We clean settling basins, canals and fish ponds, and want to stop draining them first.
We need a remotely controlled tracked crawler that works under water, loosens the sludge on the floor and sends it ashore.

1. Volume: 60 machines a year, for our own crews and for rental.
2. It works 10 m deep in fresh water full of sand and silt. Lamps, cameras and electrics are sealed to IP68.
3. It clears layers up to 200 mm deep at 3 m/min, and its tracks run on floor that it has just cleaned. It travels at up to 15 m/min.
4. It delivers 80 m³/h of slurry at 15 m total head through our 50 m of 3.5 inch lay-flat hose (bore 89 mm). Solids up to 40 mm pass; larger ones stay out.
5. It rides over floor seams 12 mm high, and lifts its working end 500 mm clear of the floor.
6. With the working end down it passes a gate 800 mm wide and 800 mm high. Length without hoses: 2.2 m at most.
7. Our crane takes 400 kg, on a four-leg sling with 16 mm shackle pins.
8. The shore unit exists: oil at 60 L/min and 19 MPa, a second circuit at 25 L/min and 20 MPa, and 24 V control supply, adjustable to 28 V. The 50 m bundle has two hoses of 24 mm, two of 20 mm and a 12 mm control cable.
9. A snagged discharge hose must not break the machine. A burst oil hose or a stop must not drop the working end.
10. The operator on shore sees the floor ahead and along one side.
11. Crews open the pump and change a track on site with hand tools.
12. Works cost: €30,000 at most without the shore unit, with no more than €15,000 of tooling in all.
13. Our shop machines, forms, cuts and welds metal, and assembles. Castings, forgings, mouldings, extrusions, coatings, rubber goods, hydraulics and electronics come from regular suppliers.

# The design

**What the sludge and the hose ask for**

A lane 0.67 m wide and 0.2 m deep at 3 m/min is 0.67 × 0.2 × 180 = 24 m³/h of sludge, carried in 80 m³/h of slurry. In an 89 mm bore that flow runs at 3.6 m/s. With a friction factor of 0.02, 50 m of hose costs 0.02 × 562 × 3.6² / 19.6 = 7.4 m of head, so about half of the 15 m is hose. At 10 m depth the water presses with 1 bar. The hard cases are a jammed cutter, a snagged hose and a burst oil line.

**The pump goes under water, and moves with the head**

A pump on shore would have to suck through the hose, and lay-flat hose collapses under suction. So the pump is on board.

It could stay on the chassis, with a flexible suction to a lifting head. A 4 inch hose that turns 35 degrees at a radius of 400 mm needs about 245 mm of length, and only 112 mm lies between the pump's face and the head's stub. Instead arms, cage, pump and head lift as one frame about two pins at the stern. The suction stays straight, and a 98 mm length of hose joins it.

**An auger with nothing outboard**

The head must be wider than the tracks, which measure 650 over their edges, and still pass 800. A 146 mm motor on one end of a 700 mm auger would make 846. So a fixed drum in the middle holds two motors back to back, and each drives a rotor that overhangs outward. The rotors have opposite hands and feed the middle, where the screen and suction mouth lie.

Flights of 270 on a 168 core with a pitch of 112 sweep 23.6 m³/h a side at 100 rpm, so they run about half full. The motors are in series and share the pressure: 100 N m each, or 200 if one jams. Each rotor runs on two 32008 tapered bearings in oil, behind a 3 bar seal.

A rubber blade 670 wide wipes the floor behind, 10 mm beyond the tracks on each side. The steel edges stand 14 clear, and polyethylene skids with 30 degree ramps carry the head over seams.

**Passing 40 mm stones**

The screen has seven ways of 40 × 40. Behind it nothing may be tighter, so the volute is concentric: 132 radius round vanes of 90 leaves 42 all round. A spiral casing would be more efficient, but its tongue would catch stones.

At 2,000 rpm the vane tips run at 18.8 m/s. Half of u²/g is 18 m, a fair expectation for an open three-vane impeller. The 28 cm³ motor gives 65 N m, or 13.6 kW, and takes 56 L/min.

The volute is sand-cast grey iron with one core. High-chromium iron would last longer but needs a special foundry and hard machining, so the cost aim decides for a cheap wear part. The impeller is investment-cast 420 steel, hardened and ground in its bore. A wear plate faces its vanes, and shims reset their 1 mm gap.

**Tracks and their pull**

A track mould would eat the tooling budget, so a stock rubber track of 150 × 60 × 33 links sets the wheels: a ten-tooth sprocket and 690 between axles. At 25 rpm it runs 10 × 0.06 × 25 = 15 m/min.

I estimate that the machine pulls 2.4 kN before it slips. That is 1.2 kN × 0.0955 m = 115 N m a side, against 300 from each 200 cm³ motor. A recoil spring with 212 N/mm × 23.5 mm = 5.0 kN of preload holds the idler. In reverse each idler carries two strands of its track, 2.4 kN plus the track's own tension, and stays put.

Rollers and idlers run on 6204 bearings behind 3 bar seals. The outer cheek unscrews, and the idler draws back 32 mm, which gives 64 mm of slack to change the track.

**Lifting, holding and floating**

Two cylinders of 40 bore at 5 MPa push 12.6 kN together. Their arm about the pivot falls from 218 to 180 mm as the head rises, so they give 2,740 to 2,260 N m. Under water the lift frame's weight takes about 1,000. A stroke of 130 reaches 35 degrees, with the soles about 650 above the floor.

A holding valve sits on each cylinder, so neither a burst hose nor a stop drops a head that is held up. During lowering these valves stand open, and a burst could drop the head, so each piston port has a hose-burst valve too. Lowering at full speed lets 2.3 L/min out of each cylinder, and the valve shuts at 4. At 2.8 MPa even a 3 mm hole would let out 20. A smaller leak can still lower the head at up to 17 degrees a second, until "lower" is let go. With "lower" left on, reduced pressures carry most of the weight, and the head floats on its skids.

Valves alone must not carry the head over people who work under it in air. So two props ride on the deck, one for each cylinder: channels 130 long, folded from 6 mm stainless sheet. With the head right up, 133 of rod lies bare between barrel and clevis. The crew lays a prop over each rod, closes it with a screw under the rod, and lowers the frame by about a degree onto both. The cylinders can't raise more than their 12.6 kN, and on one prop alone that is 20 MPa, against 210 at yield.

**Body: sheet, tube and few tools**

At 60 a year, moulded or cast bodies don't pay. Tub, deck, pods and head are laser-cut and folded 304 sheet, welded; rails, arms and cage are bent 304 tube. The two track frames are painted S235, which is cheaper in thick plate, and zinc anodes help the paint to protect them beside the stainless steel, though less in fresh water than in the sea. Seats that must be true to each other, such as pivots, drum rings and rotor rings, are finished after welding. Dedicated tooling comes down to drill jigs, casting patterns, a spinning mandrel and a press form for the flights.

A snagged hose pulls 2.4 kN at the discharge tail, 0.41 m above the cradles' middle: 1.0 kN m. The pump's 10 mm hanger plate would twist alone, so a gusset down each edge laps onto its cradle.

**Hoses, cable and sight**

The pump's hoses go straight to its motor and pass just over the lift pivot, so lifting hardly moves them. The second circuit feeds a submersible bank of four proportional valves. Tracks take 10 L/min, the auger 10 and the lift up to 4.6, of the 25 available. A raised boom carries the hose clamp and a grip that takes the control cable's pull, with a slack loop between it and the valve box. One sealed pod holds the board that shares the cable out to valves, lamps, cameras and depth sensor. A camera in the tip of the right arm's fender sees the floor ahead, another looks out to the right, and two lamps light the work.

**Assembly and service**

Chassis, lift frame and rotors are welded first. Track units are built on the bench, hung on dowels and bolted from outside. The pump goes into the lift frame, and the frame onto its pins. Then the finished head slides up to the frame's foot, and two dowels and four bolts go in. To open the pump, the crew slides the suction hose back along its spool and takes both out; with its own bolts and those of the discharge flange undone, the volute then comes forward while two screws keep the drive in place.

**Check against the brief**

- Volume: met; every process suits 60 a year.
- Depth and sealing: the seals of wheels and auger are rated 3 bar for 1 bar; the pump's seals and IP68 are to be tested.
- Clearing 200 mm at 3 m/min: to be tested. Tracks in the cleaned lane: met on a straight run, 670 against 650. In a turn they leave it, which stays open: even a head as wide as the gate's 800 would cover only turns of about 4 m radius or more, so the buyer must be asked whether straight lanes will do. Travel: met, 15 m/min.
- 80 m³/h at 15 m: to be tested. Solids: met, 40 at the screen and 42 at the tightest place in the pump.
- Seams: met driving forward, 14 mm. In reverse the head must be raised, because the skids' heels are bevelled only 6 mm high. Lift: met, about 635 mm under the head's lowest corner.
- Gate: met, 700 wide and 723 high, without the discharge hose. That leaves upward, and a trial must show that it bends under 800. Length: met, about 1.98 m with the cable's plug.
- Crane: the pieces add up to about 346 kg, which leaves 54 below the 400 for the oil, the hoses on board and some 20 of sludge left in head and pipe; to be weighed. The four sling holes are 18 mm: met.
- Shore unit: the pump's motor takes 56 of 60 L/min before leakage, so its maker must confirm that it leaks under 4. The second circuit needs 24.6 of 25 before leakage, so not every drive reaches full speed at once. Clearing at 3 m/min takes 2 + 10 + 4.6 = 16.6: met. Whether 28 V ashore leaves four coils of 1.25 A their 24 isn't worked out yet; the cable's cores must be sized for it.
- Snagged hose: to be tested by a pull. Whether its 2.4 kN, 0.69 m above the floor, tips the machine has to be calculated first. Burst hose and stop: met by the holding valves while the head is held or raised. During lowering the hose-burst valves must catch it: they shut at 4 L/min, and a 3 mm hole lets out 20. A burst or a stop during lowering is to be tested. A leak under 4 still lets the head down at up to 17 degrees a second; that is not solved, and the valves need a setting closer to 2.3.
- Sight: two cameras; the view in silt is to be tested.
- Service: met, with hand tools: the track has 64 of slack for the 53 that its horns need, and the volute 112 of travel for the 80 that clear the vanes.
- Cost: not costed, so neither the €30,000 nor the €15,000 of tooling is shown; pieces and tools must be priced before release. Sheet and tube, the stock track, painted track frames and the grey iron volute serve it.

Some weak spots are still open. The volute wears, and trials must show how fast. The tracks have no brake, only closed valve ports, and may creep on a slope. No sensor shows the head's angle. I have yet to ask the buyer whether brake and sensor are wanted.

design.py (build123d, millimetres) builds the pieces and their assembly, and ends with product, the parts list, where each made piece names the folder of its shop programs. Its other words: bodies: what moves as one, the first standing still; joins: how the copies of a body hold; joints: a tree, each at 0 in the pose drawn; stops: copies that meet at the end of a range; loops: pins that close a linkage; couples: gears, screws, belts and cables; rolls: how it runs on the floor; springs: their two ends; cables: drawn only; order: each copy with the way it comes from, and how far; show: about six seconds of the product at work; along: threaded on before the wire is fixed; yearly: how many are made in a year; spec: the ratings, loads, sizes and flows of such a product; drives: what moves each axis; tools: tool points with their payload. Part 1 of 5:

FILE: design.py
"""Underwater tracked cleaning crawler: x forward, y to its left, z up."""
import math
from functools import cache

from build123d import *


RIGHT, LEFT = SIDES = (-1, 1)
PITCH = {3: 0.5, 4: 0.7, 5: 0.8, 6: 1.0, 8: 1.25, 10: 1.5, 12: 1.75, 16: 2.0, 20: 2.5}  # ISO metric coarse
CLEAR = {3: 3.4, 4: 4.5, 5: 5.5, 6: 6.6, 8: 9, 10: 11, 12: 13.5, 16: 17}
PRESS, PLASTIC_PRESS, SLIP = 0.01, 0.08, 0.04  # on the diameter; the clearance comes off the shaft


def sin(a): return math.sin(math.radians(a))
def cos(a): return math.cos(math.radians(a))
def tan(a): return math.tan(math.radians(a))
def polar(centre, r, a): return (centre[0] + r * cos(a), centre[1] + r * sin(a))
def circle_of(d, count, start=0): return [polar((0, 0), d / 2, start + 360 * k / count) for k in range(count)]
def grid(xs, ys): return [(x, y) for x in xs for y in ys]
def pair(v): return (-v, v)


# Rubber track 150 x 60 x 33 and its wheels
TRACK_Y, TRACK_W, TRACK_PITCH, TRACK_LINKS, TEETH = 250, 150, 60, 33, 10
AXLE_Z, BELT_IN, BELT_OUT, HORN_H, HORN_Y, HORN_W = 115, 86, 103, 17, 18, 12
WHEELBASE = (TRACK_LINKS - TEETH) * TRACK_PITCH / 2
PITCH_R = TEETH * TRACK_PITCH / 2 / math.pi
SPROCKET_X = -335
IDLER_X = SPROCKET_X + WHEELBASE
SPROCKET_T, SPROCKET_TIP, SPROCKET_BORE, SPROCKET_BOLTS = 15, 101, 60, circle_of(82, 5, 36)
HUB_START, HUB_END, SPROCKET_FLANGE = 15, 76, 12  # from the motor's face
ROLLER_D, ROLLER_W, ROLLER_XS = 70, 112, (-186, -80, 44, 150)
ROLLER_Z = AXLE_Z - BELT_IN + ROLLER_D / 2
IDLER_W, IDLER_HUB_D, IDLER_T, AXLE_D, AXLE_THREAD = 96, 58, 20, 25, (8, 18)
IDLER_COLLAR, IDLER_RIM, IDLER_SPOKES, SPOKE_W = (62, 4), 11, 5, 12
AXLE_SPIGOT_D, AXLE_SPIGOT_L, AXLE_FLOAT = 16, 9, 0.5  # a roller's axle rests in the inner cheek, and is screwed to the outer one
B6204, B3306, B6207, B32008 = (20, 47, 14), (30, 72, 30.2), (35, 72, 17), (40, 68, 19)  # bore, outside, width
WHEEL_SEAL, AUGER_SEAL = (20, 47, 10), (50, 68, 10)  # cassette seals in DIN 3760 seats, spring side to the water
WHEEL_SEAT, WHEEL_SEAT_D = B6204[2] + WHEEL_SEAL[2], B6204[1] - 2 * PRESS  # the outer rings turn under the load, so their seats are N7, in metal

# Track frame
FRAME_W, FRAME_R, FRAME_TOP, INNER_T, OUTER_T, TOP_T, WEB_T = 116, 80, 170, 10, 8, 6, 12
CHEEK_IN, CHEEK_OUT = TRACK_Y - FRAME_W / 2, TRACK_Y + FRAME_W / 2
MOTOR_Y = CHEEK_IN - INNER_T
SPROCKET_SEAT = TRACK_Y - SPROCKET_T / 2 - MOTOR_Y
TOP_L, STRIP_W, STRIP_FLOOR, STRIP_SEAT, STRIP_HOLE, STRIP_XS = 440, 20, 14, 11, 8.2, (-170, 0, 170)
WEB_XS, TENSION_X, WEB_SCREW_ZS, WEB_THREAD, TENON_Z, TENON_H, TENON_PLAY = (-133, 97), -32, (47, 161), (6, 14), 146, 10, 0.6  # the outer cheek is screwed to these webs
STRIP_H = AXLE_Z + BELT_IN - 1 - FRAME_TOP - TOP_T
PLATE_T, PLATE_R, PLATE_NOSE_X, PLATE_BEVEL, HUB_HOLE, NOTCH_X, NOTCH_Z = 4, 77, 343, 3, 50, (-235, 249), 173
PLATE_BOLTS = [(-215, 143), (-172, 143), (2, 146), (172, 143), (215, 143), (-215, 53), (-172, 53), (172, 53)]
PLATE_SCREWS = [(-304, 157), (-266, 148), (266, 148)]
OVAL_AT, OVAL_A, OVAL_B = (5, 99), 126, 35
OVAL_SCREWS = [(OVAL_AT[0] + x, OVAL_AT[1]) for x in pair(110)]
FORK_X, FORK_T, FORK_H, SHOE_D, RECOIL, RETRACT = 231, 8, 50, 50, 12, 32  # the idler is drawn back by RETRACT to change the track
CHEEK_NOSE_X = IDLER_X - RETRACT
FORK_W, FORK_R, FORK_NOSE = FRAME_W - 1, 12, 26
# The recoil spring has 212 N/mm and 5 kN of preload: in reverse the tracks slip on the floor at 3.3 kN on the idler, and the rated torque (6.3 kN) takes half of the recoil
SPRING_D, SPRING_WIRE, SPRING_COILS, SPRING_L, SPRING_FREE, SEAT_T, ROD_L, ROD_END = 60, 12, 9, 170, 193.5, 5, 320, 254
SPRING_X = FORK_X - SEAT_T - SPRING_L
ANODE_D, ANODE_T, ANODE_SEAT, CHEEK_ANODE, TOWER_ANODE, HEAD_ANODE = 60, 15, 7, (-82, 134), (-377, 420), (655, 248)

# Motors with the SAE A two-bolt face
SAE_PILOT, SAE_PILOT_H, SAE_BOLTS, SAE_EAR_T = 82.55, 6, [(x, 0) for x in pair(106.4 / 2)], 14
MOTOR_D, MOTOR_SHAFT, MOTOR_SHAFT_L, PORT_X, PORT_R, PORT_BACK = 86, 25, 57, 13, 58, 22
TRACK_MOTOR_L, AUGER_MOTOR_L, PUMP_MOTOR_L, PUMP_MOTOR_SHAFT, PUMP_PORT_X, PUMP_PORT_BACK = 165, 146, 105, 20, 22, 48
AUGER_PORT_X, PORT_FACE, PORT_THREAD, ADAPTER_R = 18, 46, (14, 1.5, 11), 104  # ISO 6149 ports; their adapters end outside the drum
BEND_R = {24: 100, 20: 90, 14: 55, 12: 44, 11: 45, 8: 24, 10: 35, 6: 21, 3: 18}  # by outside diameter: SAE 100R17 hoses, steel pipe and leads
KEYS = {20: (6, 6, 3.5, 2.8), 25: (8, 7, 4, 3.3), 30: (8, 7, 4, 3.3)}  # DIN 6885: width, height, depth in shaft and in hub
WASHER_D, WASHER_T, SEAL_WASHER_T, PILOT_CORD, PILOT_SEAT_H = 36, 5, 1, 1.5, 2.1
WELD_NUTS, NUT_HOLE = {5: (10, 4, 0.7), 8: (14, 6.5, 0.9)}, {5: 7, 8: 10.5}  # DIN 929: across flats, high, height of the collar; and the hole that centres it

# Chassis
TUB_Y, TUB_T, TUB_Z, TUB_X, BULKHEAD_XS = 170, 3, 42, (-440, 360), (-432, -112)
PAD_XS, PAD_ZS, PAD_T, DOWEL_D, DOWEL_L, DOWEL_Z = (-232, -12, 240), (68, 157), MOTOR_Y - TUB_Y, 8, 20, 112
POST_W, POST_T, POST_Z, BEAM_XS, BEAM_T, BEAM_H, BEAM_Y = 32, 10, (54, 235), (-440, -266), 10, 32, 235
DECK_Z, DECK_T, DECK_Y, DECK_REAR, DECK_FRONT, SLOT_X = 281, 4, 322, -525, 385, -84
RAIL_D, RAIL_WALL, RAIL_R, RAIL_Y, RAIL_REAR, RAIL_TURN, RAIL_NOSE = 38, 2, 76, 300, -515, 38, 165
LOW_Z, HIGH_Z, LOW_X, HIGH_X = DECK_Z + RAIL_D / 2, 473, 230, 124
POD_T, PANEL_T, PANEL_REAR = 3, 2, (-372, -452)
PANEL_SCREWS = [(-410, 440), (-158, 440), (95, 440), (-355, 332), (-82, 332), (168, 332)]
FACET_SCREWS = [(-32, 150), (55, 150), (35, 36), (120, 36)]
STERN_T, STERN_Y, STERN_WAY, SHACKLE_Y, STERN_EYE_Y = 6, 148, (0, 402, 72, 80), 115, 186
BOX_X, BOX_Y, BOX_TOP, BOX_T, BOX_LIP = (-417, -87), 160, 543, 2, 28
BOX_MID, BOX_L = sum(BOX_X) / 2, BOX_X[1] - BOX_X[0]
LID_XS, LID_Y, LID_T = (-140, 0, 140), BOX_Y - 18, 3
LID_WAY_X, BOX_WAY_ZS, WAY_R = -370, (420, 508), 15  # the lift frame's hoses rise out of the box through its lid
SIDE_WAY, BACK_WAY, FRONT_WAY = (0, DECK_Z + 36, 220, 52), (0, 377, 150, 130), (18, BOX_TOP, 160, 170)  # for hoses and leads: centre, length, height
HORN_AT, HORN_LEAN, HORN_L = (-240, -112), 45, 85
BOOM_Y, BOOM_Z, BOOM_KNEE, BOOM_RISE, BOOM_L, BOOM_R, VENT_D = 60, 375, -595, 25, 385, 60, 4
CLAMP_AT, CLAMP_L, CLAMP_Y, CLAMP_H, CLAMP_T, CLAMP_PLATE_T, INSERT_T = 284, 84, 38, 50, 3, 8, 12
CLAMP_SCREWS = grid((-28, 0, 28), pair(BOOM_Y + 2))
BUNDLE = {"pump pressure": (14, 34, 24), "pump return": (-14, 34, 24), "service pressure": (-2, 12, 20), "service return": (22, 12, 20), "umbilical": (-24, 12, 12)}  # y, height, d
INSERT_XS, INSERT_TAB, SQUEEZE, GRIP = pair(CLAMP_L / 2 - INSERT_T / 2 - 6), 30, 0.5, 0.9
INSERT_NOSE = 14  # each insert shows through the strap
ANCHOR_AT, ANCHOR_W, STOCKING, THIMBLE_D, THIMBLE_T = (240, -44), 30, (58, 180), 24, 8  # the umbilical's grip and its eye, down the boom from the clamp

# Lift
PIVOT, PIN_D, BUSH_D, LIFT_RANGE = (-365, 543), 20, 25, (-1.4, 35)  # at its lowest the blade is 25 below the tracks
ARM_WALL, CROSS_D, CROSS_WALL, CAGE_WALL, COMB_T, HEAD_PAD_T, PIN_THREAD = 6, 48.3, 5, 3, 4, 10, (8, 14)
LUG_T, TOWER_Y, TOWER_T, ARM_Y, BLOCK, BLOCK_L, BUSH_L, BUSH_LIP = 8, 222, 12, 262, 45, 59, 22, 2
SLING_AT, SLING_D = (-418, 532), 18  # with the cage's two eyes, for a sling of four legs
SHIM_T = 2  # each pack is made up to suit the welded arm
RAM_BASE, RAM_EYE, RAM_STROKE, RAM_SPARE, CLEVIS_W, CLEVIS_R, CLEVIS_DEPTH = (-290, 336), (-20, 478), 130, 5.5, 38, 20, 34
RAM_L = math.dist(RAM_BASE, RAM_EYE)
RAM_ANGLE = math.degrees(math.atan2(RAM_EYE[1] - RAM_BASE[1], RAM_EYE[0] - RAM_BASE[0]))
PROP_AT, PROP_L, PROP_W, PROP_H, PROP_T, PROP_LATCH = (72.5, 236), 130, CLEVIS_W, 44, 6, (-40, 35)  # stowed on the deck; a raised rod shows 133 between barrel and clevis
ARM_KNEE, ARM_DROP, ARM_NOSE, FENDER_D, FENDER_WALL, FENDER_L = -10, 5, 250, 34, 2, 360
ARM_END = polar((ARM_KNEE, PIVOT[1]), ARM_NOSE, -ARM_DROP)
ARM_PATH = [(PIVOT[0] + BLOCK / 2, 0, PIVOT[1]), (ARM_KNEE, 0, PIVOT[1]), (ARM_END[0], 0, ARM_END[1])]
CROSS_X, CAGE_D, CAGE_R, CAGE_Y, LEG_X, LEG_LEAN, LEG_L = -45, 32, 64, 150, 287, 34, 372
CAGE_Z = PIVOT[1] + (RAIL_D + CAGE_D) / 2
CROSS_DROP = (CROSS_D - RAIL_D) / 2  # the cross tube is flush with the arms on top
CROSS_AT, ARM_LEAD_X, FRONT_CAMERA_SCREW = (CROSS_X, PIVOT[1] - CROSS_DROP), -305, 24
BAR_AT, EYE_AT, EYE_T, EYE_BEVEL = 150, (82, 36), 10, 3
COVER_T, COVER_STRIP_T, COVER_XS, COVER_Y = 2, 5, (40, 222), 118
FRONT_SPAN, FRONT_SCREW_ATS = (BAR_AT + CAGE_D / 2 + 3, 324), (200, 290)  # down the legs
CRADLE_T, CRADLE_Z, HANGER_T, FOOT_T, FOOT_BOLT_X, FOOT_BOLT_Y = 8, (246, 312), 10, 12, 18, 118
HANGER_Y, HANGER_Z, GUSSET_T, GUSSET_L, GUSSET_TOE = CAGE_Y - CRADLE_T / 2, (150, CRADLE_Z[1] - 6), 5, 70, 15
FOOT_BOLTS, FOOT_DOWELS = grid(pair(FOOT_BOLT_X), pair(FOOT_BOLT_Y)), grid([0], pair(98))


def on_leg(along, ahead=0):
    """The (x, z) of a place down the cage's slanted legs, and ahead of their centre line."""
    return (LEG_X + along * sin(LEG_LEAN) + ahead * cos(LEG_LEAN), CAGE_Z - along * cos(LEG_LEAN) + ahead * sin(LEG_LEAN))


# Head
AUGER, AUGER_Y, FLIGHT_D, FLIGHT_T, FLIGHT_PITCH, FLIGHT_ARC, FLIGHT_COUNT, FLIGHT_START = (828, 179), 350, 270, 4, 112, 270, 3, 40
ROOT_GAP = 0.1  # degrees between two segments of a flight, filled by their weld
CORE_D, CORE_WALL, CORE_START = 168, 2, 82  # 6 inch pipe
HOOD_R, HOOD_T, HOOD_ARC, HOOD_NOTCH = 158, 3, (71, 165), 146  # about the auger, 20 clear of its flights all round
HOOD_FOOT_X, WING_TOP = polar(AUGER, HOOD_R - HOOD_T, HOOD_ARC[1])
HEAD_Y, RIB_Y, HEAD_T, WING_T, WALL_T = 340, 170, 5, 4, 5
WING_W = HEAD_Y - HEAD_T - RIB_Y
WING_Y = RIB_Y + WING_W / 2
WING_BACK, WALL_X, KNEE, WALL_LEAN, WALL_L, SOLE_Z = (568, 582), 642, (645, 130), 17, 118, 14
WALL_FOOT = polar(KNEE, WALL_L, WALL_LEAN - 90)
SCRAPER_T, SCRAPER_SPAN, SCRAPER_BOLT_AT, SCRAPER_YS = 5, (64, 122), 94, (-60, -20, 20, 60)  # spans and places count down the wall from its knee
BLADE_T, BLADE_END, BLADE_WEAR = 6, 135.5, 8
SKID_X, SKID_BOLT_Z, SKID_SET, SKID_WASHER = 632, 40, 6, (8.4, 16, 1.6)  # the bolts are set in slots, as the soles wear
SKID_BOLTS = [(SKID_X + x, SKID_BOLT_Z) for x in pair(14)]
SKID_SPAN, SKID_W, SKID_T, SKID_RAMP, SKID_FLOOR, SKID_SCREWS = (-44, 39), 140, 20, 30, 8, grid([0], pair(20))
SKID_ANGLE, SKID_ANGLE_L, SKID_REACH = (100, 50, 8), 50, SKID_W / 2 + 1  # an unequal angle holds the shoe, whose middle lies SKID_REACH inside the cheek
SKID_Y = HEAD_Y - HEAD_T - SKID_REACH
THROAT = [(669, 15), (on_leg(LEG_L + FOOT_T, -45)[0], 75), on_leg(LEG_L + FOOT_T, -45), on_leg(LEG_L + FOOT_T, 45)]
THROAT_X, ROOF_Z = THROAT[1][0], THROAT[3][1]
ROOF_X = AUGER[0] - math.sqrt(HOOD_R ** 2 - (ROOF_Z - HEAD_T - AUGER[1]) ** 2)
RIDGE, RIDGE_SLOPE, RIDGE_T, RIDGE_L, RIDGE_YS, RIDGE_SCREW_AT = (727, 403), 32, 3, 108, (-105, 0, 105), 26
RIDGE_BAR_T = 6
SCREEN_T, SCREEN_TOP, SCREEN_WAY, SCREEN_BAR, SCREEN_WAYS = 5, 49, 40, 6, 7
LIP_T, LIP_TOP, LIP_SCREW_AT, LIP_YS = 8, 99, 108, (-140, -70, 0, 70, 140)
NOZZLE_T, NOZZLE_KNEE, NOZZLE_TOP, NOZZLE_NECK = 3, (545, 122), 223, 50
DRUM_D, DRUM_BORE, DRUM_Y, DRUM_BOLTS, DRUM_ARM_Y, DRUM_ARM_T, PORT_ANGLE = 159, 135, 160, circle_of(147, 6, 30), 62, 8, 125
DRUM_TUBE_D = 156  # between its end rings the drum stands 3 clear of the rotors' rings
DRUM_WALL, DRUM_RING_L, DRUM_LAND, DRUM_THREAD, DRUM_WAY, DRUM_DRAIN, STUB_WALL = 3, 26, 12, (6, 13), 20, 360 - PORT_ANGLE, 4
AUGER_MOTOR_Y, CARRIER_D, CARRIER_FLANGE, CARRIER_END, AUGER_BEARINGS, CARRIER_OIL = 152, 88, 174, 254, (172, 223), 207
AUGER_SHAFT, AUGER_KEY, AUGER_SOCKET, CHIP_ROOM, SHAFT_THREAD = (168, 284), (263.5, 36), AUGER_MOTOR_Y + MOTOR_SHAFT_L + 3, 3, (8, 16)
ROTOR_HUB_D, ROTOR_WEB_Y, ROTOR_WEB_T, CONE_Y, CONE_T, CONE_R, CONE_HOLE = 74, 260, 5, 286, 2.5, 5, 56
HUB_SEAT, CAP_D, CAP_T, CAP_DISH = AUGER_BEARINGS[1] + B32008[2], 46, 8, 2
RING_D, RING_BORE, RING_T, RING_SEAT, RING_PLAY, V_RING_W = 176, 162, 5, 4, 0.4, 8
FLUSH_D, FLUSH_YS, OIL_WAY_D, OIL_ANGLE = 14, (236, 278), 20, PORT_ANGLE + 90  # holes in the core

# Pump: sizes along its axis count forward from the volute's middle
PUMP, IMPELLER_D, VANES, VANE_R, VANE_T, VOLUTE_WALL, VOLUTE_W = (270, 172), 190, 3, 90, 8, 8, 58
VOLUTE_R = VANE_R + SCREEN_WAY + 2  # a concentric casing: what passes the screen passes the vanes' tips all round
VOLUTE_LUGS, VOLUTE_LUG = [polar((0, 0), 150, a) for a in (60, 120, 210, 330)], (24, 10)  # the casting is screwed down by these to be machined: their width and thickness
NECK_W, NECK_TOP, NECK_FLANGE, NECK_BOLTS = 74, 178, (150, 112, 16), grid(pair(60), pair(36))
BACK_FACE, BACK_D, BACK_BORE, BACK_PLAY, BACK_T, BACK_SPIGOT, BACK_BOLTS = -56, 244, 196, 0.4, 12, 14, circle_of(220, 6)
BACK_POCKET = (114, 178, 14)  # inside, outside, depth
BACK_SCREWS, LEAD_IN, LEAD_IN_ANGLE = circle_of(220, 6, 30)[:3:2], 1.5, 30  # the screws keep the drive on its hanger while the volute is off
WEAR_FACE, WEAR_T, WEAR_SCREWS, FRONT_FACE, FRONT_D = 31, 6, circle_of(150, 3, 90), 44, 176
SUCTION_D, SUCTION_BORE, STUB_L, HOSE_WALL, HOSE_GRIP = 101.6, 86, 38, 7, 32  # 4 inch hose
SPOOL_L, SPOOL_FLANGE_D, SPOOL_FLANGE_T, SPOOL_BOLTS = 70, 170, 6, circle_of(150, 4, 45)  # the hose slides back on the spool, clear of the stub; without both, the eye lies open and the volute has 112 to come off in
HOUSING_D, HOUSING_END, HOUSING_BOLTS, OIL_ROOM, SEAL_SEAT = 110, -244, circle_of(94, 4, 45), (-106, -58), (27, 40, 7)
BEARING_FACE, IMPELLER_SEAT, IMPELLER_KEY, FILLER_AT = -123, (-45, -13), (-29.5, 28), -88
PUMP_BEARINGS = (BEARING_FACE - B3306[2], HOUSING_END + 16)  # 82 between their middles, for an overhang of 130
SHROUD, IMPELLER_HUB_D, IMPELLER_SHIM, IMPELLER_WASHER, VANE_GAP = (-40, -34), 34, 1, (26, 5.5), 1  # the shims set the vanes' gap, and take up its wear
PUMP_SHAFT_START, PUMP_SOCKET, VOLUTE_THREAD = HOUSING_END + SAE_PILOT_H + 2, HOUSING_END + 40, (8, 15)
HOUSING_FACE, HOUSING_EAR_T, HOUSING_THREAD, OIL_D = BACK_FACE - BACK_T, 14, (6, 16), 58
GASKET_SHEET, FILLER_THREAD = 2.5, (10, 1)
GASKET_T, FLANGE_T, PIPE_D, PIPE_WALL, PIPE_LEAN, PIPE_L, TAIL_L = 2, 10, 88.9, 3, 45, 398, 68  # 3 inch pipe
FLANGE_TOP, SPOOL_FACE = PUMP[1] + NECK_TOP + GASKET_T + FLANGE_T, FRONT_FACE + GASKET_T + SPOOL_FLANGE_T
HOSE_X = (PUMP[0] + SPOOL_FACE + SPOOL_L - HOSE_GRIP, round(THROAT_X - STUB_L + HOSE_GRIP))

# Lamp, camera, depth sensor, valve bank and junction pod
WINDOW_D, WINDOW_BORE, WINDOW_H, SPIGOT_H, CORD = 96, 84, 36, 9, 2.5
LAMP_AT, LAMP_D, LAMP_BASE_H, LAMP_FINS, LAMP_H, LAMP_TOP_D, LAMP_SCREW_H = (603, -281), 116, 59, (26, 74), 98, 56, 40
LAMP_TIES, LAMP_FEET, FLUTE_W, FLUTE_R = circle_of(106, 12, 15), [(0, y) for y in pair(20)], 12, 52
FLUTE_ANGLES = [a for a in range(0, 360, 18) if a not in (0, 90, 270)]
CAMERA_AT, CAMERA_FOOT_H, CAMERA_CAP_H, CAMERA_H, CAMERA_CONE, CAMERA_TIES, CAMERA_SCREW_H = (425, -255), 20, 41, 50, 68, circle_of(66, 3), 21
CAMERA_AIM, CAMERA_SEAMS = -60, (31, 12)  # it looks out past the lamp, across the edge of the swath; the seams are in its cap and its body
GUARD_T, GUARD_W, CAMERA_GUARD_H, LAMP_DISH_T = 3, 26, 96, 14  # the fender clears the camera's guard with the head right down
GLAND_DEPTH, GLAND_THREAD, CAMERA_ROOF, FOOT_THREAD, VENT_WAY = 13, (16, 1.5), 14, (10, 21), (36, 4)
LAMP_FLAT = LAMP_D / 2 - 1
LAMP_SIDE_THREADS = [(0, LAMP_FLAT, 8, 20), (90, LAMP_D / 2, 6, 12), (270, LAMP_D / 2, 6, 12)]  # angle, radius, thread, depth
LAMP_GUARD = (LAMP_D / 2, LAMP_SCREW_H, LAMP_FINS[1] + 2, LAMP_H + 6, LAMP_TOP_D / 2)
CAMERA_GUARD = (WINDOW_D / 2, CAMERA_SCREW_H, CAMERA_H + 4, CAMERA_GUARD_H, 22)
WORK_LAMP, WORK_LAMP_AT, WORK_LAMP_DIP, WORK_FOOT_ANGLE = (52, 76, 42), (31, -41), 20, 100  # under the hood, between the drum's arms: its size, and its middle from its foot
WORK_LAMP_SCREWS, WORK_LAMP_THREAD = grid([0], pair(20)), (5, 10)
SPLICE_AT, SPLICE_L, ROOF_CLIP_X, CRADLE_CLIPS, WING_WAY = (600, -58), 40, 556, grid((240, 390), [290]), (606, 140)  # the lamps' lead keeps inside the cradle and the ribs
SENSOR_AT = (404, 203)
EARS, EAR_W, EAR_PAD_L, EAR_PAD_T = [(CAMERA_AT, (350, -215)), (SENSOR_AT, (360, SENSOR_AT[1]))], 36, 110, 8  # tip and root of each
BANK_AT, BANK_H, BANK_BOLTS, BANK_YS = (-192, 0), 70, grid(pair(28), pair(118)), (-75, -25, 25, 75)
JUNCTION_AT, JUNCTION_D, JUNCTION_BORE, JUNCTION_H, JUNCTION_LID_T = (-350, -68), 118, 96, 52, 8
JUNCTION_SCREWS, BOARD_Z, BOARD_D, BOARD_T, BOARD_SCREWS = circle_of(107, 4, 45), 14, 94, 1.6, circle_of(86, 3, 30)
GLANDS, UMBILICAL_THREAD = {"bank": (28, 0), "lamps": (0, 29), "umbilical": (-29, 0), "sensor": (-13, -27), "side camera": (13, -27), "front camera": (0, 0)}, (20, 1.5)  # each stands over its socket
LEAD_GLANDS = [at for name, at in GLANDS.items() if name != "umbilical"]
PLUG_TOP, LEDGE_D = BOARD_Z + BOARD_T + 10, 77
BANK_PAD_T, JUNCTION_PAD_T, LEAD_Y, CLIP_XS, CLIP_REACH = 8, 6, 180, (-284, -50, 180), 12


# Sketches and features that many pieces share

def outline(points, plane=Plane.XY):
    """A closed outline; a third number rounds that corner."""
    with BuildSketch() as sketch:
        Polygon(*[p[:2] for p in points], align=None)
        for p in points:
            if len(p) > 2:
                fillet(sketch.vertices().sort_by_distance((p[0], p[1], 0))[0], p[2])
    return plane * sketch.sketch


def turned(points):
    """Half the section of a round piece from (diameter, z); a third number chamfers that corner."""
    corners, out = [Vector(p[0] / 2, p[1]) for p in points], []
    for k, (p, c) in enumerate(zip(points, corners)):
        near = (corners[k - 1], corners[(k + 1) % len(corners)])
        out += [c + (n - c).normalized() * p[2] for n in near] if len(p) > 2 else [c]
    return outline([(v.X, v.Y) for v in out], Plane.XZ)


def folded(points, t, plane=Plane.XY, r=None):
    """The section of a bent sheet: the metal lies to the left of the points, and the inside radius is r or t."""
    r, line = r or t, [Vector(*p) for p in points]
    ways = [(b - a).normalized() for a, b in zip(line, line[1:])]
    face, back = [], []
    for p, a, b in zip(line, [ways[0], *ways], [*ways, ways[-1]]):
        q, turn = p + Vector(-a.Y - b.Y, a.X + b.X) * (t / (1 + a.dot(b))), a.cross(b).Z
        radii = ((r + t,), (r,)) if turn > 1e-6 else ((r,), (r + t,)) if turn < -1e-6 else ((), ())
        face.append((p.X, p.Y, *radii[0]))
        back.append((q.X, q.Y, *radii[1]))
    return outline(face + back[::-1], plane)


def holes(places, d):
    with Locations(*places):
        Circle(d / 2, mode=Mode.SUBTRACT)


def windows(*sizes):
    """Round-cornered openings: x, y, length, height."""
    for x, y, length, height in sizes:
        with Locations((x, y)):
            RectangleRounded(length, height, min(WAY_R, 0.4 * min(length, height)), mode=Mode.SUBTRACT)


def drill(plane, places, d, depth):
    """Flat-ended holes down from a plane."""
    with Locations(*[plane * Pos(*p) for p in places]):
        Cylinder(d / 2, depth, align=(Align.CENTER, Align.CENTER, Align.MAX), mode=Mode.SUBTRACT)


def tap_drill(d):
    return round(d - PITCH[d] + 0.01, 1)


def tap(plane, places, d, depth):
    """Blind threads down from a plane, drilled three pitches deeper."""
    core, floor = tap_drill(d), depth + 3 * PITCH[d]
    section = turned([(0, 0), (d, 0), (d, -depth), (core, -depth), (core, -floor), (0, -floor - core / 2 / tan(59))])
    for place in places:
        at = plane * Pos(*place)
        revolve(at * section, Axis(at.position, plane.z_dir), mode=Mode.SUBTRACT)


def countersink(plane, places, d):
    """Seats for ISO 10642 heads."""
    with Locations(*[plane * Pos(*p) for p in places]):
        Cone(d / 2, 1.13 * d, 0.63 * d, align=(Align.CENTER, Align.CENTER, Align.MAX), mode=Mode.SUBTRACT)


def keyway(d, z0, z1):
    with Locations((0, 0, z0)):
        Box(d / 2 + KEYS[d][3], KEYS[d][0], z1 - z0, align=(Align.MIN, Align.CENTER, Align.MIN), mode=Mode.SUBTRACT)


def key_outline(d, z, length):
    """A parallel key's outline on the floor of its seat, on the +x side of a shaft."""
    with BuildSketch(Plane.YZ.offset(d / 2 - KEYS[d][2])) as sketch:
        with Locations((0, z)):
            SlotOverall(length, KEYS[d][0], rotation=90)
    return sketch.sketch


def groove(d, z, way=1, play=0.1):
    """The corners of an O-ring groove in a spigot of diameter d, which squeeze the cord by a fifth."""
    floor, half = d - 1.6 * CORD, 0.68 * CORD * way
    return [(d - play, z - half), (floor, z - half), (floor, z + half), (d - play, z + half)]


def pilot_seat(z):
    """The corners of the bore for a motor's pilot, from inside to its mouth at z, where an O-ring is squeezed by a fifth."""
    seat = SAE_PILOT + 1.6 * PILOT_CORD
    return [(SAE_PILOT + 0.05, z + SAE_PILOT_H + 1), (SAE_PILOT + 0.05, z + PILOT_SEAT_H), (seat, z + PILOT_SEAT_H), (seat, z, 0.3)]


def below(z):
    return Plane((0, 0, z), x_dir=(1, 0, 0), z_dir=(0, 0, -1))


def bent_tube(points, d, wall, radius):
    with BuildPart() as part:
        with BuildLine() as path:
            FilletPolyline(*points, radius=radius)
        with BuildSketch(Plane(points[0], z_dir=Vector(points[1]) - Vector(points[0]))):
            Circle(d / 2)
            Circle(d / 2 - wall, mode=Mode.SUBTRACT)
        sweep(path=path.wire())
    return part.part


def mirrored(points):
    """A tube's path from its right end, given its left half."""
    return [(x, -y, z) for x, y, z in points] + points[::-1]


def coped_tube(d, wall, span, other, offset=0):
    """A cross tube along x, notched to sit between two other tubes, whose centres are span apart and offset along y."""
    with BuildPart() as part:
        with BuildSketch(Plane.YZ):
            Circle(d / 2)
            Circle(d / 2 - wall, mode=Mode.SUBTRACT)
        extrude(amount=span / 2 - other / 4, both=True)
        with Locations(*[(x, offset) for x in pair(span / 2)]):
            Cylinder(other / 2, 2 * d, mode=Mode.SUBTRACT)
    return part.part


def sleeve(bore, outside, length, edge=None):
    c = (edge,) if edge else ()
    with BuildPart() as part:
        revolve(turned([(bore, 0, *c), (outside, 0, *c), (outside, length, *c), (bore, length, *c)]), Axis.Z)
    return part.part


# Track units

def on_track(s):
    """The place s along the cord line from the rear: x runs along the track, y outward, z across."""
    half, s = math.pi * PITCH_R, (s + math.pi * PITCH_R / 2) % (TRACK_LINKS * TRACK_PITCH)
    lap, s = divmod(s, half + WHEELBASE)
    return Pos(WHEELBASE / 2, 0) * Rot(0, 0, 180 * lap) * Pos(-WHEELBASE / 2 + max(s - half, 0), 0) * Rot(0, 0, 180 * min(s / half, 1))


def make_track():
    """Rubber over cords and steel drive bars, with two staggered rows of lugs."""
    links = [k * TRACK_PITCH for k in range(TRACK_LINKS)]
    edge = TRACK_W / 2
    with BuildPart() as lug:
        for r, w in ((BELT_OUT - 6, 13), (AXLE_Z, 5)):
            add(outline([(-w, edge), (w, edge), (w, edge - 24), (w + 13, 16), (13 - w, 16), (-w, edge - 24)], Plane.XZ.offset(-r)))
        loft()
    with BuildPart() as horn:
        extrude(outline([(-13, BELT_IN + 2), (-6, BELT_IN - HORN_H), (6, BELT_IN - HORN_H), (13, BELT_IN + 2)]), HORN_W / 2, both=True)
    with BuildPart() as part:
        with BuildSketch():
            with Locations((WHEELBASE / 2, 0)):
                SlotCenterToCenter(WHEELBASE, 2 * BELT_OUT)
                SlotCenterToCenter(WHEELBASE, 2 * BELT_IN, mode=Mode.SUBTRACT)
        extrude(amount=edge, both=True)
        with Locations(*[on_track(s) * Pos(0, PITCH_R) for s in links]):
            Box(32, 30, SPROCKET_T + 3, mode=Mode.SUBTRACT)
        for row, step in ((lug.part, 0), (lug.part.mirror(Plane.XY), TRACK_PITCH / 2)):
            with Locations(*[on_track(s + step) for s in links]):
                add(row)
        with Locations(*[on_track(s + TRACK_PITCH / 2) * Pos(0, 0, z) for s in links for z in pair(HORN_Y)]):
            add(horn.part)
    return part.part


def cheek_outline():
    """Both cheeks of a track frame. They end behind the retracted idler's rim, in an open slot for its shoe."""
    with BuildSketch() as sketch:
        with Locations(((SPROCKET_X + CHEEK_NOSE_X) / 2, AXLE_Z)):
            SlotCenterToCenter(CHEEK_NOSE_X - SPROCKET_X, 2 * FRAME_R)
        with Locations((CHEEK_NOSE_X + FRAME_R / 2 - 1, AXLE_Z)):
            SlotCenterToCenter(FRAME_R, SHOE_D + 0.6, mode=Mode.SUBTRACT)
        fillet(sketch.vertices().group_by(Axis.X)[-1], 4)
        with Locations((sum(NOTCH_X) / 2, AXLE_Z + FRAME_R)), GridLocations(62, 0, 8, 1):
            RectangleRounded(52, 26, 4, mode=Mode.SUBTRACT)  # mud slots
    return sketch.sketch


def make_inner_cheek():
    with BuildPart() as part:
        with BuildSketch():
            add(cheek_outline())
            holes([(SPROCKET_X, AXLE_Z)], SAE_PILOT + 0.25)
            holes([(SPROCKET_X + x, AXLE_Z) for x, _ in SAE_BOLTS], 10)
            holes(grid(PAD_XS, PAD_ZS), CLEAR[10])
            holes([(x, DOWEL_Z) for x in PAD_XS[::2]], DOWEL_D + 0.1)
            holes([(x, ROLLER_Z) for x in ROLLER_XS], AXLE_SPIGOT_D)
            holes([CHEEK_ANODE], 8)
            windows((-180, 123, 64, 72), (47, 123, 70, 72), (164, 123, 104, 72), (-133, 60, 64, 22), (97, 60, 64, 22), (195, 62, 44, 26), (-300, 54, 70, 18),
                    (305, 62, 90, 26), (310, 166, 60, 26))
        extrude(amount=INNER_T / 2, both=True)
    return part.part


WEB_SCREWS = grid((*WEB_XS, TENSION_X), WEB_SCREW_ZS)


def outer_cheek(side):  # comes off, to change the track or a roller
    with BuildPart() as part:
        with BuildSketch():
            add(cheek_outline())
            holes([(SPROCKET_X, AXLE_Z)], HUB_HOLE + 4)
            holes(PLATE_BOLTS + OVAL_SCREWS, 8)
            holes(PLATE_SCREWS, 5)
            holes([(x, ROLLER_Z) for x in ROLLER_XS], CLEAR[8])
            holes(WEB_SCREWS, CLEAR[6])
            holes(grid(PAD_XS, PAD_ZS[1:]) + grid(PAD_XS[::2], PAD_ZS[:1]) + [CHEEK_ANODE], 18)  # pass the track bolts and their key
            with Locations(*[(x, TENON_Z) for x in (*WEB_XS, TENSION_X)]):
                Rectangle(WEB_T + TENON_PLAY, TENON_H + TENON_PLAY, mode=Mode.SUBTRACT)
            windows((TENSION_X + 13, 96, 86, 76))  # a spanner swings 34 degrees on both tension nuts here
            windows((-208, 107, 160, 48), (65, 107, 60, 48), (206, 107, 156, 48), (-295, 60, 90, 26), (305, 62, 90, 26), (310, 166, 60, 26))
        extrude(amount=OUTER_T / 2, both=True)
        countersink(Plane.XY.offset(OUTER_T / 2), [(x, ROLLER_Z) for x in ROLLER_XS], 8)
        countersink(Plane.XY.offset(OUTER_T / 2), WEB_SCREWS, 6)
        if side == LEFT:
            mirror(about=Plane.XY, mode=Mode.REPLACE)
    return part.part


def make_right_outer_cheek(): return outer_cheek(RIGHT)
def make_left_outer_cheek(): return outer_cheek(LEFT)


def make_frame_top():
    with BuildPart() as part:
        with BuildSketch():
            Rectangle(TOP_L, FRAME_W)
            holes([(x, 0) for x in STRIP_XS], 6)
            windows(*[(x, y, length, 28) for x, length in ((-177, 54), (-82, 68), (32, 96), (158, 90)) for y in pair(32)])
        extrude(amount=TOP_T)
    return part.part


WEB_EDGE, WEB_THREADS = Plane.YZ.offset(FRAME_W / 2), [(z - AXLE_Z, 0) for z in WEB_SCREW_ZS]


def web(bore):
    """Origin on the tension rod, x outward. A tenon and two threads hold the outer cheek; the leg passes beside the track's horns."""
    edge, top, foot, tenon = FRAME_W / 2, FRAME_TOP - AXLE_Z, WEB_SCREW_ZS[0] - 9 - AXLE_Z, [TENON_Z - AXLE_Z + z for z in pair(TENON_H / 2)]
    with BuildPart() as part:
        with BuildSketch():
            add(outline([(-edge, -44), (28, -44, 8), (36, foot), (edge, foot), (edge, tenon[0]), (edge + OUTER_T - 1, tenon[0], 2), (edge + OUTER_T - 1, tenon[1], 2), (edge, tenon[1]), (edge, top), (-edge, top)]))
            holes([(0, 0)], bore)
        extrude(amount=WEB_T / 2, both=True)
        tap(WEB_EDGE, WEB_THREADS, *WEB_THREAD)
    return part.part


def make_frame_web(): return web(SPRING_D + 6)
def make_tension_web(): return web(CLEAR[16])


def make_slide_strip():
    with BuildPart() as part:
        extrude(outline([(-TOP_L / 2, 0), (TOP_L / 2, 0), (TOP_L / 2, STRIP_H), (-TOP_L / 2, STRIP_H)], Plane.XZ), STRIP_W / 2, both=True)
        drill(Plane.XY.offset(STRIP_H), [(x, 0) for x in STRIP_XS], STRIP_HOLE, STRIP_H)
        drill(Plane.XY.offset(STRIP_H), [(x, 0) for x in STRIP_XS], STRIP_SEAT, STRIP_H - STRIP_FLOOR)
    return part.part


def oval(grow):
    """An oval of four arcs."""
    a, b, end = OVAL_A + grow, OVAL_B + grow, 15 + grow
    flank = ((a - end) ** 2 + b ** 2 - end ** 2) / (2 * (b - end))
    joint = Vector(0, b - flank) + Vector(a - end, flank - b).normalized() * flank
    x, y = joint.X, joint.Y
    with BuildSketch() as sketch:
        with BuildLine():
            for k in (1, -1):
                ThreePointArc((k * x, k * y), (0, k * b), (-k * x, k * y))
                ThreePointArc((k * x, y), (k * a, 0), (k * x, -y))
        make_face()
    return sketch.sketch


def side_plate_outline():
    with BuildSketch() as sketch:
        with Locations(((SPROCKET_X + PLATE_NOSE_X) / 2, AXLE_Z)):
            SlotCenterToCenter(PLATE_NOSE_X - SPROCKET_X, 2 * PLATE_R)
        add(outline([(NOTCH_X[0] - 30, NOTCH_Z + 30), (NOTCH_X[0], NOTCH_Z, 6), (NOTCH_X[1], NOTCH_Z, 6), (NOTCH_X[1] + 30, NOTCH_Z + 30)]), mode=Mode.SUBTRACT)
        holes([(SPROCKET_X, AXLE_Z), (PLATE_NOSE_X, AXLE_Z)], HUB_HOLE)
    return sketch.sketch


def side_plate(side, bevel=PLATE_BEVEL):
    """Its rim and both hub holes are bevelled on the outer face."""
    with BuildPart() as part:
        extrude(side_plate_outline(), PLATE_T / 2, both=True)
        if bevel:
            chamfer(part.faces().sort_by(Axis.Z)[-1 if side == RIGHT else 0].edges(), bevel)
        with BuildSketch():
            with Locations(*PLATE_BOLTS):
                Circle(CLEAR[8] / 2)
            with Locations(*PLATE_SCREWS):
                Circle(CLEAR[5] / 2)
            with Locations(OVAL_AT):
                add(oval(1.5))
        extrude(amount=PLATE_T, both=True, mode=Mode.SUBTRACT)
    return part.part


def make_right_side_plate(): return side_plate(RIGHT)
def make_left_side_plate(): return side_plate(LEFT)


def make_oval_cover():
    with BuildPart() as part:
        with BuildSketch():
            add(oval(0))
            holes([(x - OVAL_AT[0], 0) for x, _ in OVAL_SCREWS], CLEAR[8])
        extrude(amount=PLATE_T / 2, both=True)
    return part.part


def make_sprocket():
    with BuildPart() as part:
        with BuildSketch():
            Circle(BELT_IN)
            with PolarLocations(0, TEETH):
                add(outline([(BELT_IN - 6, -16), (SPROCKET_TIP, -6, 4), (SPROCKET_TIP, 6, 4), (BELT_IN - 6, 16)]))
            holes([(0, 0)], SPROCKET_BORE + 0.3)
            holes(SPROCKET_BOLTS, CLEAR[8])
            holes(circle_of(136, TEETH), 20)  # shed the mud
        extrude(amount=SPROCKET_T / 2, both=True)
    return part.part


def make_sprocket_hub():  # quenched and tempered bar, for the key's 400 N m; z counts from the motor's face
    seat, root = SPROCKET_SEAT, SPROCKET_SEAT - SPROCKET_FLANGE
    with BuildPart() as part:
        revolve(turned([(MOTOR_SHAFT, HUB_START, 0.5), (50, HUB_START, 1), (50, root), (102, root, 1), (102, seat, 1), (SPROCKET_BORE, seat),
                        (SPROCKET_BORE, HUB_END, 1), (MOTOR_SHAFT, HUB_END, 0.5)]), Axis.Z)
        keyway(MOTOR_SHAFT, HUB_START, HUB_END)
        drill(Plane.XY.offset(seat), SPROCKET_BOLTS, 8, SPROCKET_FLANGE)
    return part.part


def make_end_washer():
    return sleeve(CLEAR[8], WASHER_D, WASHER_T, 0.5)


def wheel_bore(width, stock=0):
    """The bore of a roller or idler, from top to bottom: seats for a 6204 and its seal at each end. It is packed full of grease."""
    seat, floor = WHEEL_SEAT_D - stock, width / 2 - WHEEL_SEAT
    top = [(seat, width / 2, 1 + stock / 2), (seat, floor), (40, floor), (40, floor - 1.5), (AXLE_D + 1, floor - 1.5)]
    return top + [(p[0], -p[1], *p[2:]) for p in top[::-1]]


def make_roller():  # hard anodised; it runs on the track's rubber
    end, waist, gap = ROLLER_W / 2, ROLLER_D - 2 * HORN_H - 3, HORN_Y + HORN_W / 2 + 2
    with BuildPart() as part:
        revolve(turned([(ROLLER_D, -end, 1.5), (ROLLER_D, -gap, 2), (waist, -gap), (waist, gap), (ROLLER_D, gap, 2), (ROLLER_D, end, 1.5), *wheel_bore(ROLLER_W)]), Axis.Z)
    return part.part


def make_idler_hub(stock=0):  # the wheel is welded against its collar; stock is left in the seats until then
    (collar, t), end, face = IDLER_COLLAR, IDLER_W / 2, -IDLER_T / 2
    with BuildPart() as part:
        revolve(turned([(IDLER_HUB_D, -end, 1), (IDLER_HUB_D, face - t), (collar, face - t, 0.5), (collar, face), (IDLER_HUB_D, face), (IDLER_HUB_D, end, 1), *wheel_bore(IDLER_W, stock)]), Axis.Z)
    return part.part


def make_idler():  # it runs on the track's drive bars
    with BuildPart() as part:
        with BuildSketch(mode=Mode.PRIVATE) as ways:
            Circle(BELT_IN - IDLER_RIM)
            Circle(IDLER_HUB_D / 2 + IDLER_RIM, mode=Mode.SUBTRACT)
            with PolarLocations(BELT_IN / 2, IDLER_SPOKES):
                Rectangle(BELT_IN, SPOKE_W, mode=Mode.SUBTRACT)
            fillet(ways.vertices(), 6)
        with BuildSketch():
            Circle(BELT_IN)
            holes([(0, 0)], IDLER_HUB_D + 0.3)
            add(ways.sketch, mode=Mode.SUBTRACT)
        extrude(amount=IDLER_T / 2, both=True)
    return part.part


def axle(length, wheel, spigot=False):
    """Tapped at both ends, or with a spigot at its lower one."""
    end, shoulder, seat, pin = length / 2, wheel / 2 - WHEEL_SEAT, B6204[0] + PRESS, AXLE_SPIGOT_D - 2 * SLIP
    foot = [(0, -end - AXLE_SPIGOT_L), (pin, -end - AXLE_SPIGOT_L, 1), (pin, AXLE_FLOAT - end), (seat, AXLE_FLOAT - end, 1)] if spigot else [(0, -end), (seat, -end, 1)]
    with BuildPart() as part:
        revolve(turned([*foot, (seat, -shoulder), (AXLE_D, -shoulder), (AXLE_D, shoulder), (seat, shoulder), (seat, end, 1), (0, end)]), Axis.Z)
        for face in [Plane.XY.offset(end)] + [below(-end)] * (not spigot):
            tap(face, [(0, 0)], *AXLE_THREAD)
    return part.part


def make_roller_axle(): return axle(FRAME_W, ROLLER_W, spigot=True)
def make_idler_axle(): return axle(FORK_W - 2 * FORK_T, IDLER_W)


def make_fork():  # origin on the idler's axis
    back, y = FORK_X - IDLER_X, FORK_W / 2
    with BuildPart() as part:
        extrude(folded([(FORK_NOSE, y), (back, y), (back, -y), (FORK_NOSE, -y)], FORK_T, r=FORK_R), FORK_H / 2, both=True)
        drill(Plane.XZ.offset(y), [(0, 0)], CLEAR[8], FORK_W)
        drill(Plane.YZ.offset(back + FORK_T), [(0, 0)], CLEAR[16], FORK_T)
    return part.part


def make_idler_shoe():
    with BuildPart() as part:
        revolve(turned([(CLEAR[8], 0), (SHOE_D, 0, 0.5), (SHOE_D, OUTER_T, 0.5), (CLEAR[8], OUTER_T)]), Axis.Z)
        countersink(Plane.XY.offset(OUTER_T), [(0, 0)], 8)
    return part.part


def make_recoil_spring(): return sleeve(SPRING_D - 2 * SPRING_WIRE, SPRING_D, SPRING_L)


def make_spring_seat():  # the noses of the two seats meet at the end of the recoil
    guide, nose = SPRING_D - 2 * SPRING_WIRE - 1, (RECOIL - SPRING_L) / 2
    with BuildPart() as part:
        revolve(turned([(CLEAR[16], nose), (24, nose, 0.5), (24, -18), (guide, -18, 2), (guide, 0), (SPRING_D, 0), (SPRING_D, SEAT_T, 0.5), (CLEAR[16], SEAT_T)]), Axis.Z)
    return part.part


# Chassis and body

def make_tub():
    top, rear = DECK_Z - DECK_T, TUB_X[0] - 45
    with BuildPart() as part:
        extrude(folded([(-TUB_Y, top), (-TUB_Y, TUB_Z), (TUB_Y, TUB_Z), (TUB_Y, top)], TUB_T, Plane.YZ.offset(rear), 5), TUB_X[1] - rear)
        with BuildSketch(Plane.XZ):
            add(outline([(rear, top), (rear, 0), (TUB_X[0], 0), (TUB_X[0], top - 70)]))
            with Locations((SPROCKET_X, AXLE_Z + 12)):
                RectangleRounded(144, 124, 25)  # passes the travel motor
            with Locations(*grid(PAD_XS, PAD_ZS)):
                Circle(CLEAR[10] / 2)
            with Locations(*grid((-164, -70, 60, 165), [150])):
                RectangleRounded(60, 130, 20)
            with Locations(*[(x, top) for x in BEAM_XS]):
                Rectangle(BEAM_T + 0.4, 2 * BEAM_H)
        extrude(amount=TUB_Y, both=True, mode=Mode.SUBTRACT)
        with BuildSketch(Plane.XY.offset(TUB_Z)):
            with Locations((PUMP[0] - 12, 0)):
                RectangleRounded(150, 220, 25)  # clears the volute
            with Locations(*grid((-345, -205, -25, 95), pair(75))):
                Circle(52)  # drains
        extrude(amount=TUB_T, mode=Mode.SUBTRACT)
    return part.part


def make_bulkhead():
    y, floor, top = TUB_Y - TUB_T, TUB_Z + TUB_T, DECK_Z - DECK_T
    with BuildPart() as part:
        with BuildSketch():
            add(outline([(-y, floor + 12), (12 - y, floor), (y - 12, floor), (y, floor + 12), (y, top), (-y, top)]))
            with Locations((0, 172)):
                RectangleRounded(270, 160, 30, mode=Mode.SUBTRACT)
        extrude(amount=TUB_T / 2, both=True)
    return part.part


def make_track_pad():  # the end pads carry a dowel, on which the track unit hangs while its bolts go in
    with BuildPart() as part:
        with BuildSketch():
            with Locations((0, sum(PAD_ZS) / 2)):
                RectangleRounded(POST_W, PAD_ZS[1] - PAD_ZS[0] + 30, 8)
            holes([(0, z) for z in PAD_ZS], CLEAR[10])
            holes([(0, DOWEL_Z)], DOWEL_D)
        extrude(amount=PAD_T / 2, both=True)
    return part.part


def make_tub_post():  # stiffens the tub's wall, and takes the thread of two track bolts
    with BuildPart() as part:
        with BuildSketch():
            with Locations((0, sum(POST_Z) / 2)):
                RectangleRounded(POST_W, POST_Z[1] - POST_Z[0], 8)
            holes([(0, z) for z in PAD_ZS], 10)
        extrude(amount=POST_T / 2, both=True)
    return part.part


def make_tower_beam():  # under the deck, it brings the towers' load into the tub's walls
    left = [(BEAM_Y, 0), (BEAM_Y, -12), (TUB_Y + 4, -BEAM_H)]
    with BuildPart() as part:
        extrude(outline(left + [(-y, z) for y, z in left[::-1]]), BEAM_T / 2, both=True)
    return part.part


def make_ear_pad():  # under the deck's ears, which carry the camera and the depth sensor
    with BuildPart() as part:
        with BuildSketch():
            SlotCenterPoint((EAR_PAD_L / 2, 0), (0, 0), EAR_W)
            holes([(0, 0)], CLEAR[10])
        extrude(amount=-EAR_PAD_T)
    return part.part

def make_deck():
    corner = LOW_X + 10
    left = [(DECK_REAR, DECK_Y, 85), (corner, DECK_Y, 60), (DECK_FRONT, DECK_Y - (DECK_FRONT - corner) * tan(RAIL_TURN), 10), (DECK_FRONT, TUB_Y - TUB_T, 10), (SLOT_X, TUB_Y - TUB_T, 8)]
    with BuildPart() as part:
        with BuildSketch():
            add(outline(left + [(x, -y, r) for x, y, r in left[::-1]]))
            for ear, root in EARS:
                SlotCenterPoint(tuple((a + b) / 2 for a, b in zip(ear, root)), ear, EAR_W)
            holes([CAMERA_AT, SENSOR_AT], CLEAR[10])
            holes([(BANK_AT[0] + x, y) for x, y in BANK_BOLTS], CLEAR[8])
            holes(grid(CLIP_XS, pair(LEAD_Y + CLIP_REACH)), 4)
            holes([(PROP_AT[0], y) for y in pair(PROP_AT[1])], NUT_HOLE[8])
            holes([(JUNCTION_AT[0] + x, JUNCTION_AT[1] + y) for x, y in JUNCTION_SCREWS], CLEAR[5])
            windows((*BANK_AT, 56, 206), (-466, 0, 40, 340), (-345, 75, 100, 110))  # hose way and drains
            windows(*[(x, y, 130, 66) for x, y in grid((-160, -5, 150), pair(236))], *[(-353, y, 140, 36) for y in pair(258)])
        extrude(amount=-DECK_T)
    return part.part


def thread_pad(x, d, t):
    """A pad under the deck that takes the thread of two screws, at x either side."""
    with BuildPart() as part:
        with BuildSketch():
            RectangleRounded(round(2 * x) + 3 * d, 3 * d, 0.75 * d)
            holes([(at, 0) for at in pair(x)], d)
        extrude(amount=-t)
    return part.part


def make_bank_pad(): return thread_pad(BANK_BOLTS[-1][0], 8, BANK_PAD_T)
def make_junction_pad(): return thread_pad(JUNCTION_SCREWS[0][0], 5, JUNCTION_PAD_T)


def rail_path(corner):
    return mirrored([(corner + RAIL_NOSE * cos(RAIL_TURN), RAIL_Y - RAIL_NOSE * sin(RAIL_TURN), 0), (corner, RAIL_Y, 0), (RAIL_REAR, RAIL_Y, 0)])


def make_lower_rail(): return bent_tube(rail_path(LOW_X), RAIL_D, RAIL_WALL, RAIL_R)
def make_upper_rail(): return bent_tube(rail_path(HIGH_X), RAIL_D, RAIL_WALL, RAIL_R)


def tube_cap(d, wall):
    bore = d - 2 * wall - 0.6
    with BuildPart() as part:
        revolve(turned([(0, -5), (bore, -5, 1), (bore, 0), (d, 0), (d, 4), (d - 5, 9), (d - 16, 13), (0, 13)]), Axis.Z)
        drill(Plane.XY.offset(13), [(0, 0)], VENT_D, 18)  # vents the tube
    return part.part


def make_tube_cap(): return tube_cap(RAIL_D, RAIL_WALL)


# The right pod's flank and its front facet pass through the centre lines of both rails.
CREASE = Vector(HIGH_X - LOW_X, 0, HIGH_Z - LOW_Z).normalized()
FLANK = Plane((0, -RAIL_Y, 0), x_dir=(1, 0, 0), z_dir=(0, -1, 0))
FACET = Plane((LOW_X, -RAIL_Y, LOW_Z), x_dir=(cos(RAIL_TURN), sin(RAIL_TURN), 0), z_dir=Vector(cos(RAIL_TURN), sin(RAIL_TURN), 0).cross(CREASE))
CREASE_ANGLE = FLANK.z_dir.get_angle(FACET.z_dir)
POD_R = 1.5 * POD_T


def pod_sheet(side, offset, t, edge, hole, openings):
    """A sheet from offset to offset + t outside those two planes, folded along the slanted crease."""
    low, high = LOW_Z + RAIL_D / 2 + edge, HIGH_Z - RAIL_D / 2 - edge
    middle, lean = POD_R + POD_T / 2, FACET.to_local_coords(FACET.origin + CREASE)
    axis = Axis(FACET.origin - (FLANK.z_dir + FACET.z_dir) * (middle / (1 + cos(CREASE_ANGLE))), CREASE)
    cuts = [Plane(axis.position, x_dir=p.z_dir, z_dir=p.z_dir.cross(CREASE)) for p in (FLANK, FACET)]
    def flank_x(z): return LOW_X + (z - LOW_Z) * CREASE.X / CREASE.Z
    def rear_x(z): return PANEL_REAR[0] + (z - low) / (high - low) * (PANEL_REAR[1] - PANEL_REAR[0])
    def facet_x(w): return w * lean.X / lean.Y
    w0, w1 = [(z - LOW_Z) / FACET.y_dir.Z for z in (low + 2, high - 2)]
    with BuildPart() as flank:
        with BuildSketch(FLANK.offset(offset)):
            add(outline([(rear_x(low), low), (flank_x(low), low), (flank_x(high), high), (rear_x(high), high)]))
            holes(PANEL_SCREWS, hole)
            for a, b in openings:
                add(outline([(rear_x(z) + x, z, 10) for x, z in ((a, low + 28), (b, low + 28), (b, high - 28), (a, high - 28))]), mode=Mode.SUBTRACT)
        extrude(amount=t)
        split(bisect_by=cuts[0], keep=Keep.TOP)
    with BuildPart() as facet:
        with BuildSketch(FACET.offset(offset)):
            add(outline([(facet_x(w0), w0), (facet_x(w0) + RAIL_NOSE, w0), (facet_x(w1) + RAIL_NOSE, w1), (facet_x(w1), w1)]))
            holes(FACET_SCREWS, hole)
        extrude(amount=t)
        split(bisect_by=cuts[1], keep=Keep.BOTTOM)
    q0, q1 = [(z - LOW_Z) / CREASE.Z for z in (low + 6, high - 6)]
    with BuildPart() as part:
        add([flank.part, facet.part])
        r = middle + offset
        revolve(outline([(r, q0), (r + t, q0), (r + t, q1), (r, q1)], Plane(axis.position, x_dir=FLANK.z_dir, z_dir=FLANK.z_dir.cross(CREASE))), axis, CREASE_ANGLE)
        if side == LEFT:
            mirror(about=Plane.XZ, mode=Mode.REPLACE)
    return part.part


def pod_frame(side): return pod_sheet(side, -POD_T / 2, POD_T, 0, NUT_HOLE[5], [(40, 280), (320, 550)])
def side_panel(side): return pod_sheet(side, POD_T / 2, PANEL_T, 1, CLEAR[5], [])
def make_right_pod_frame(): return pod_frame(RIGHT)
def make_left_pod_frame(): return pod_frame(LEFT)
def make_right_side_panel(): return side_panel(RIGHT)
def make_left_side_panel(): return side_panel(LEFT)
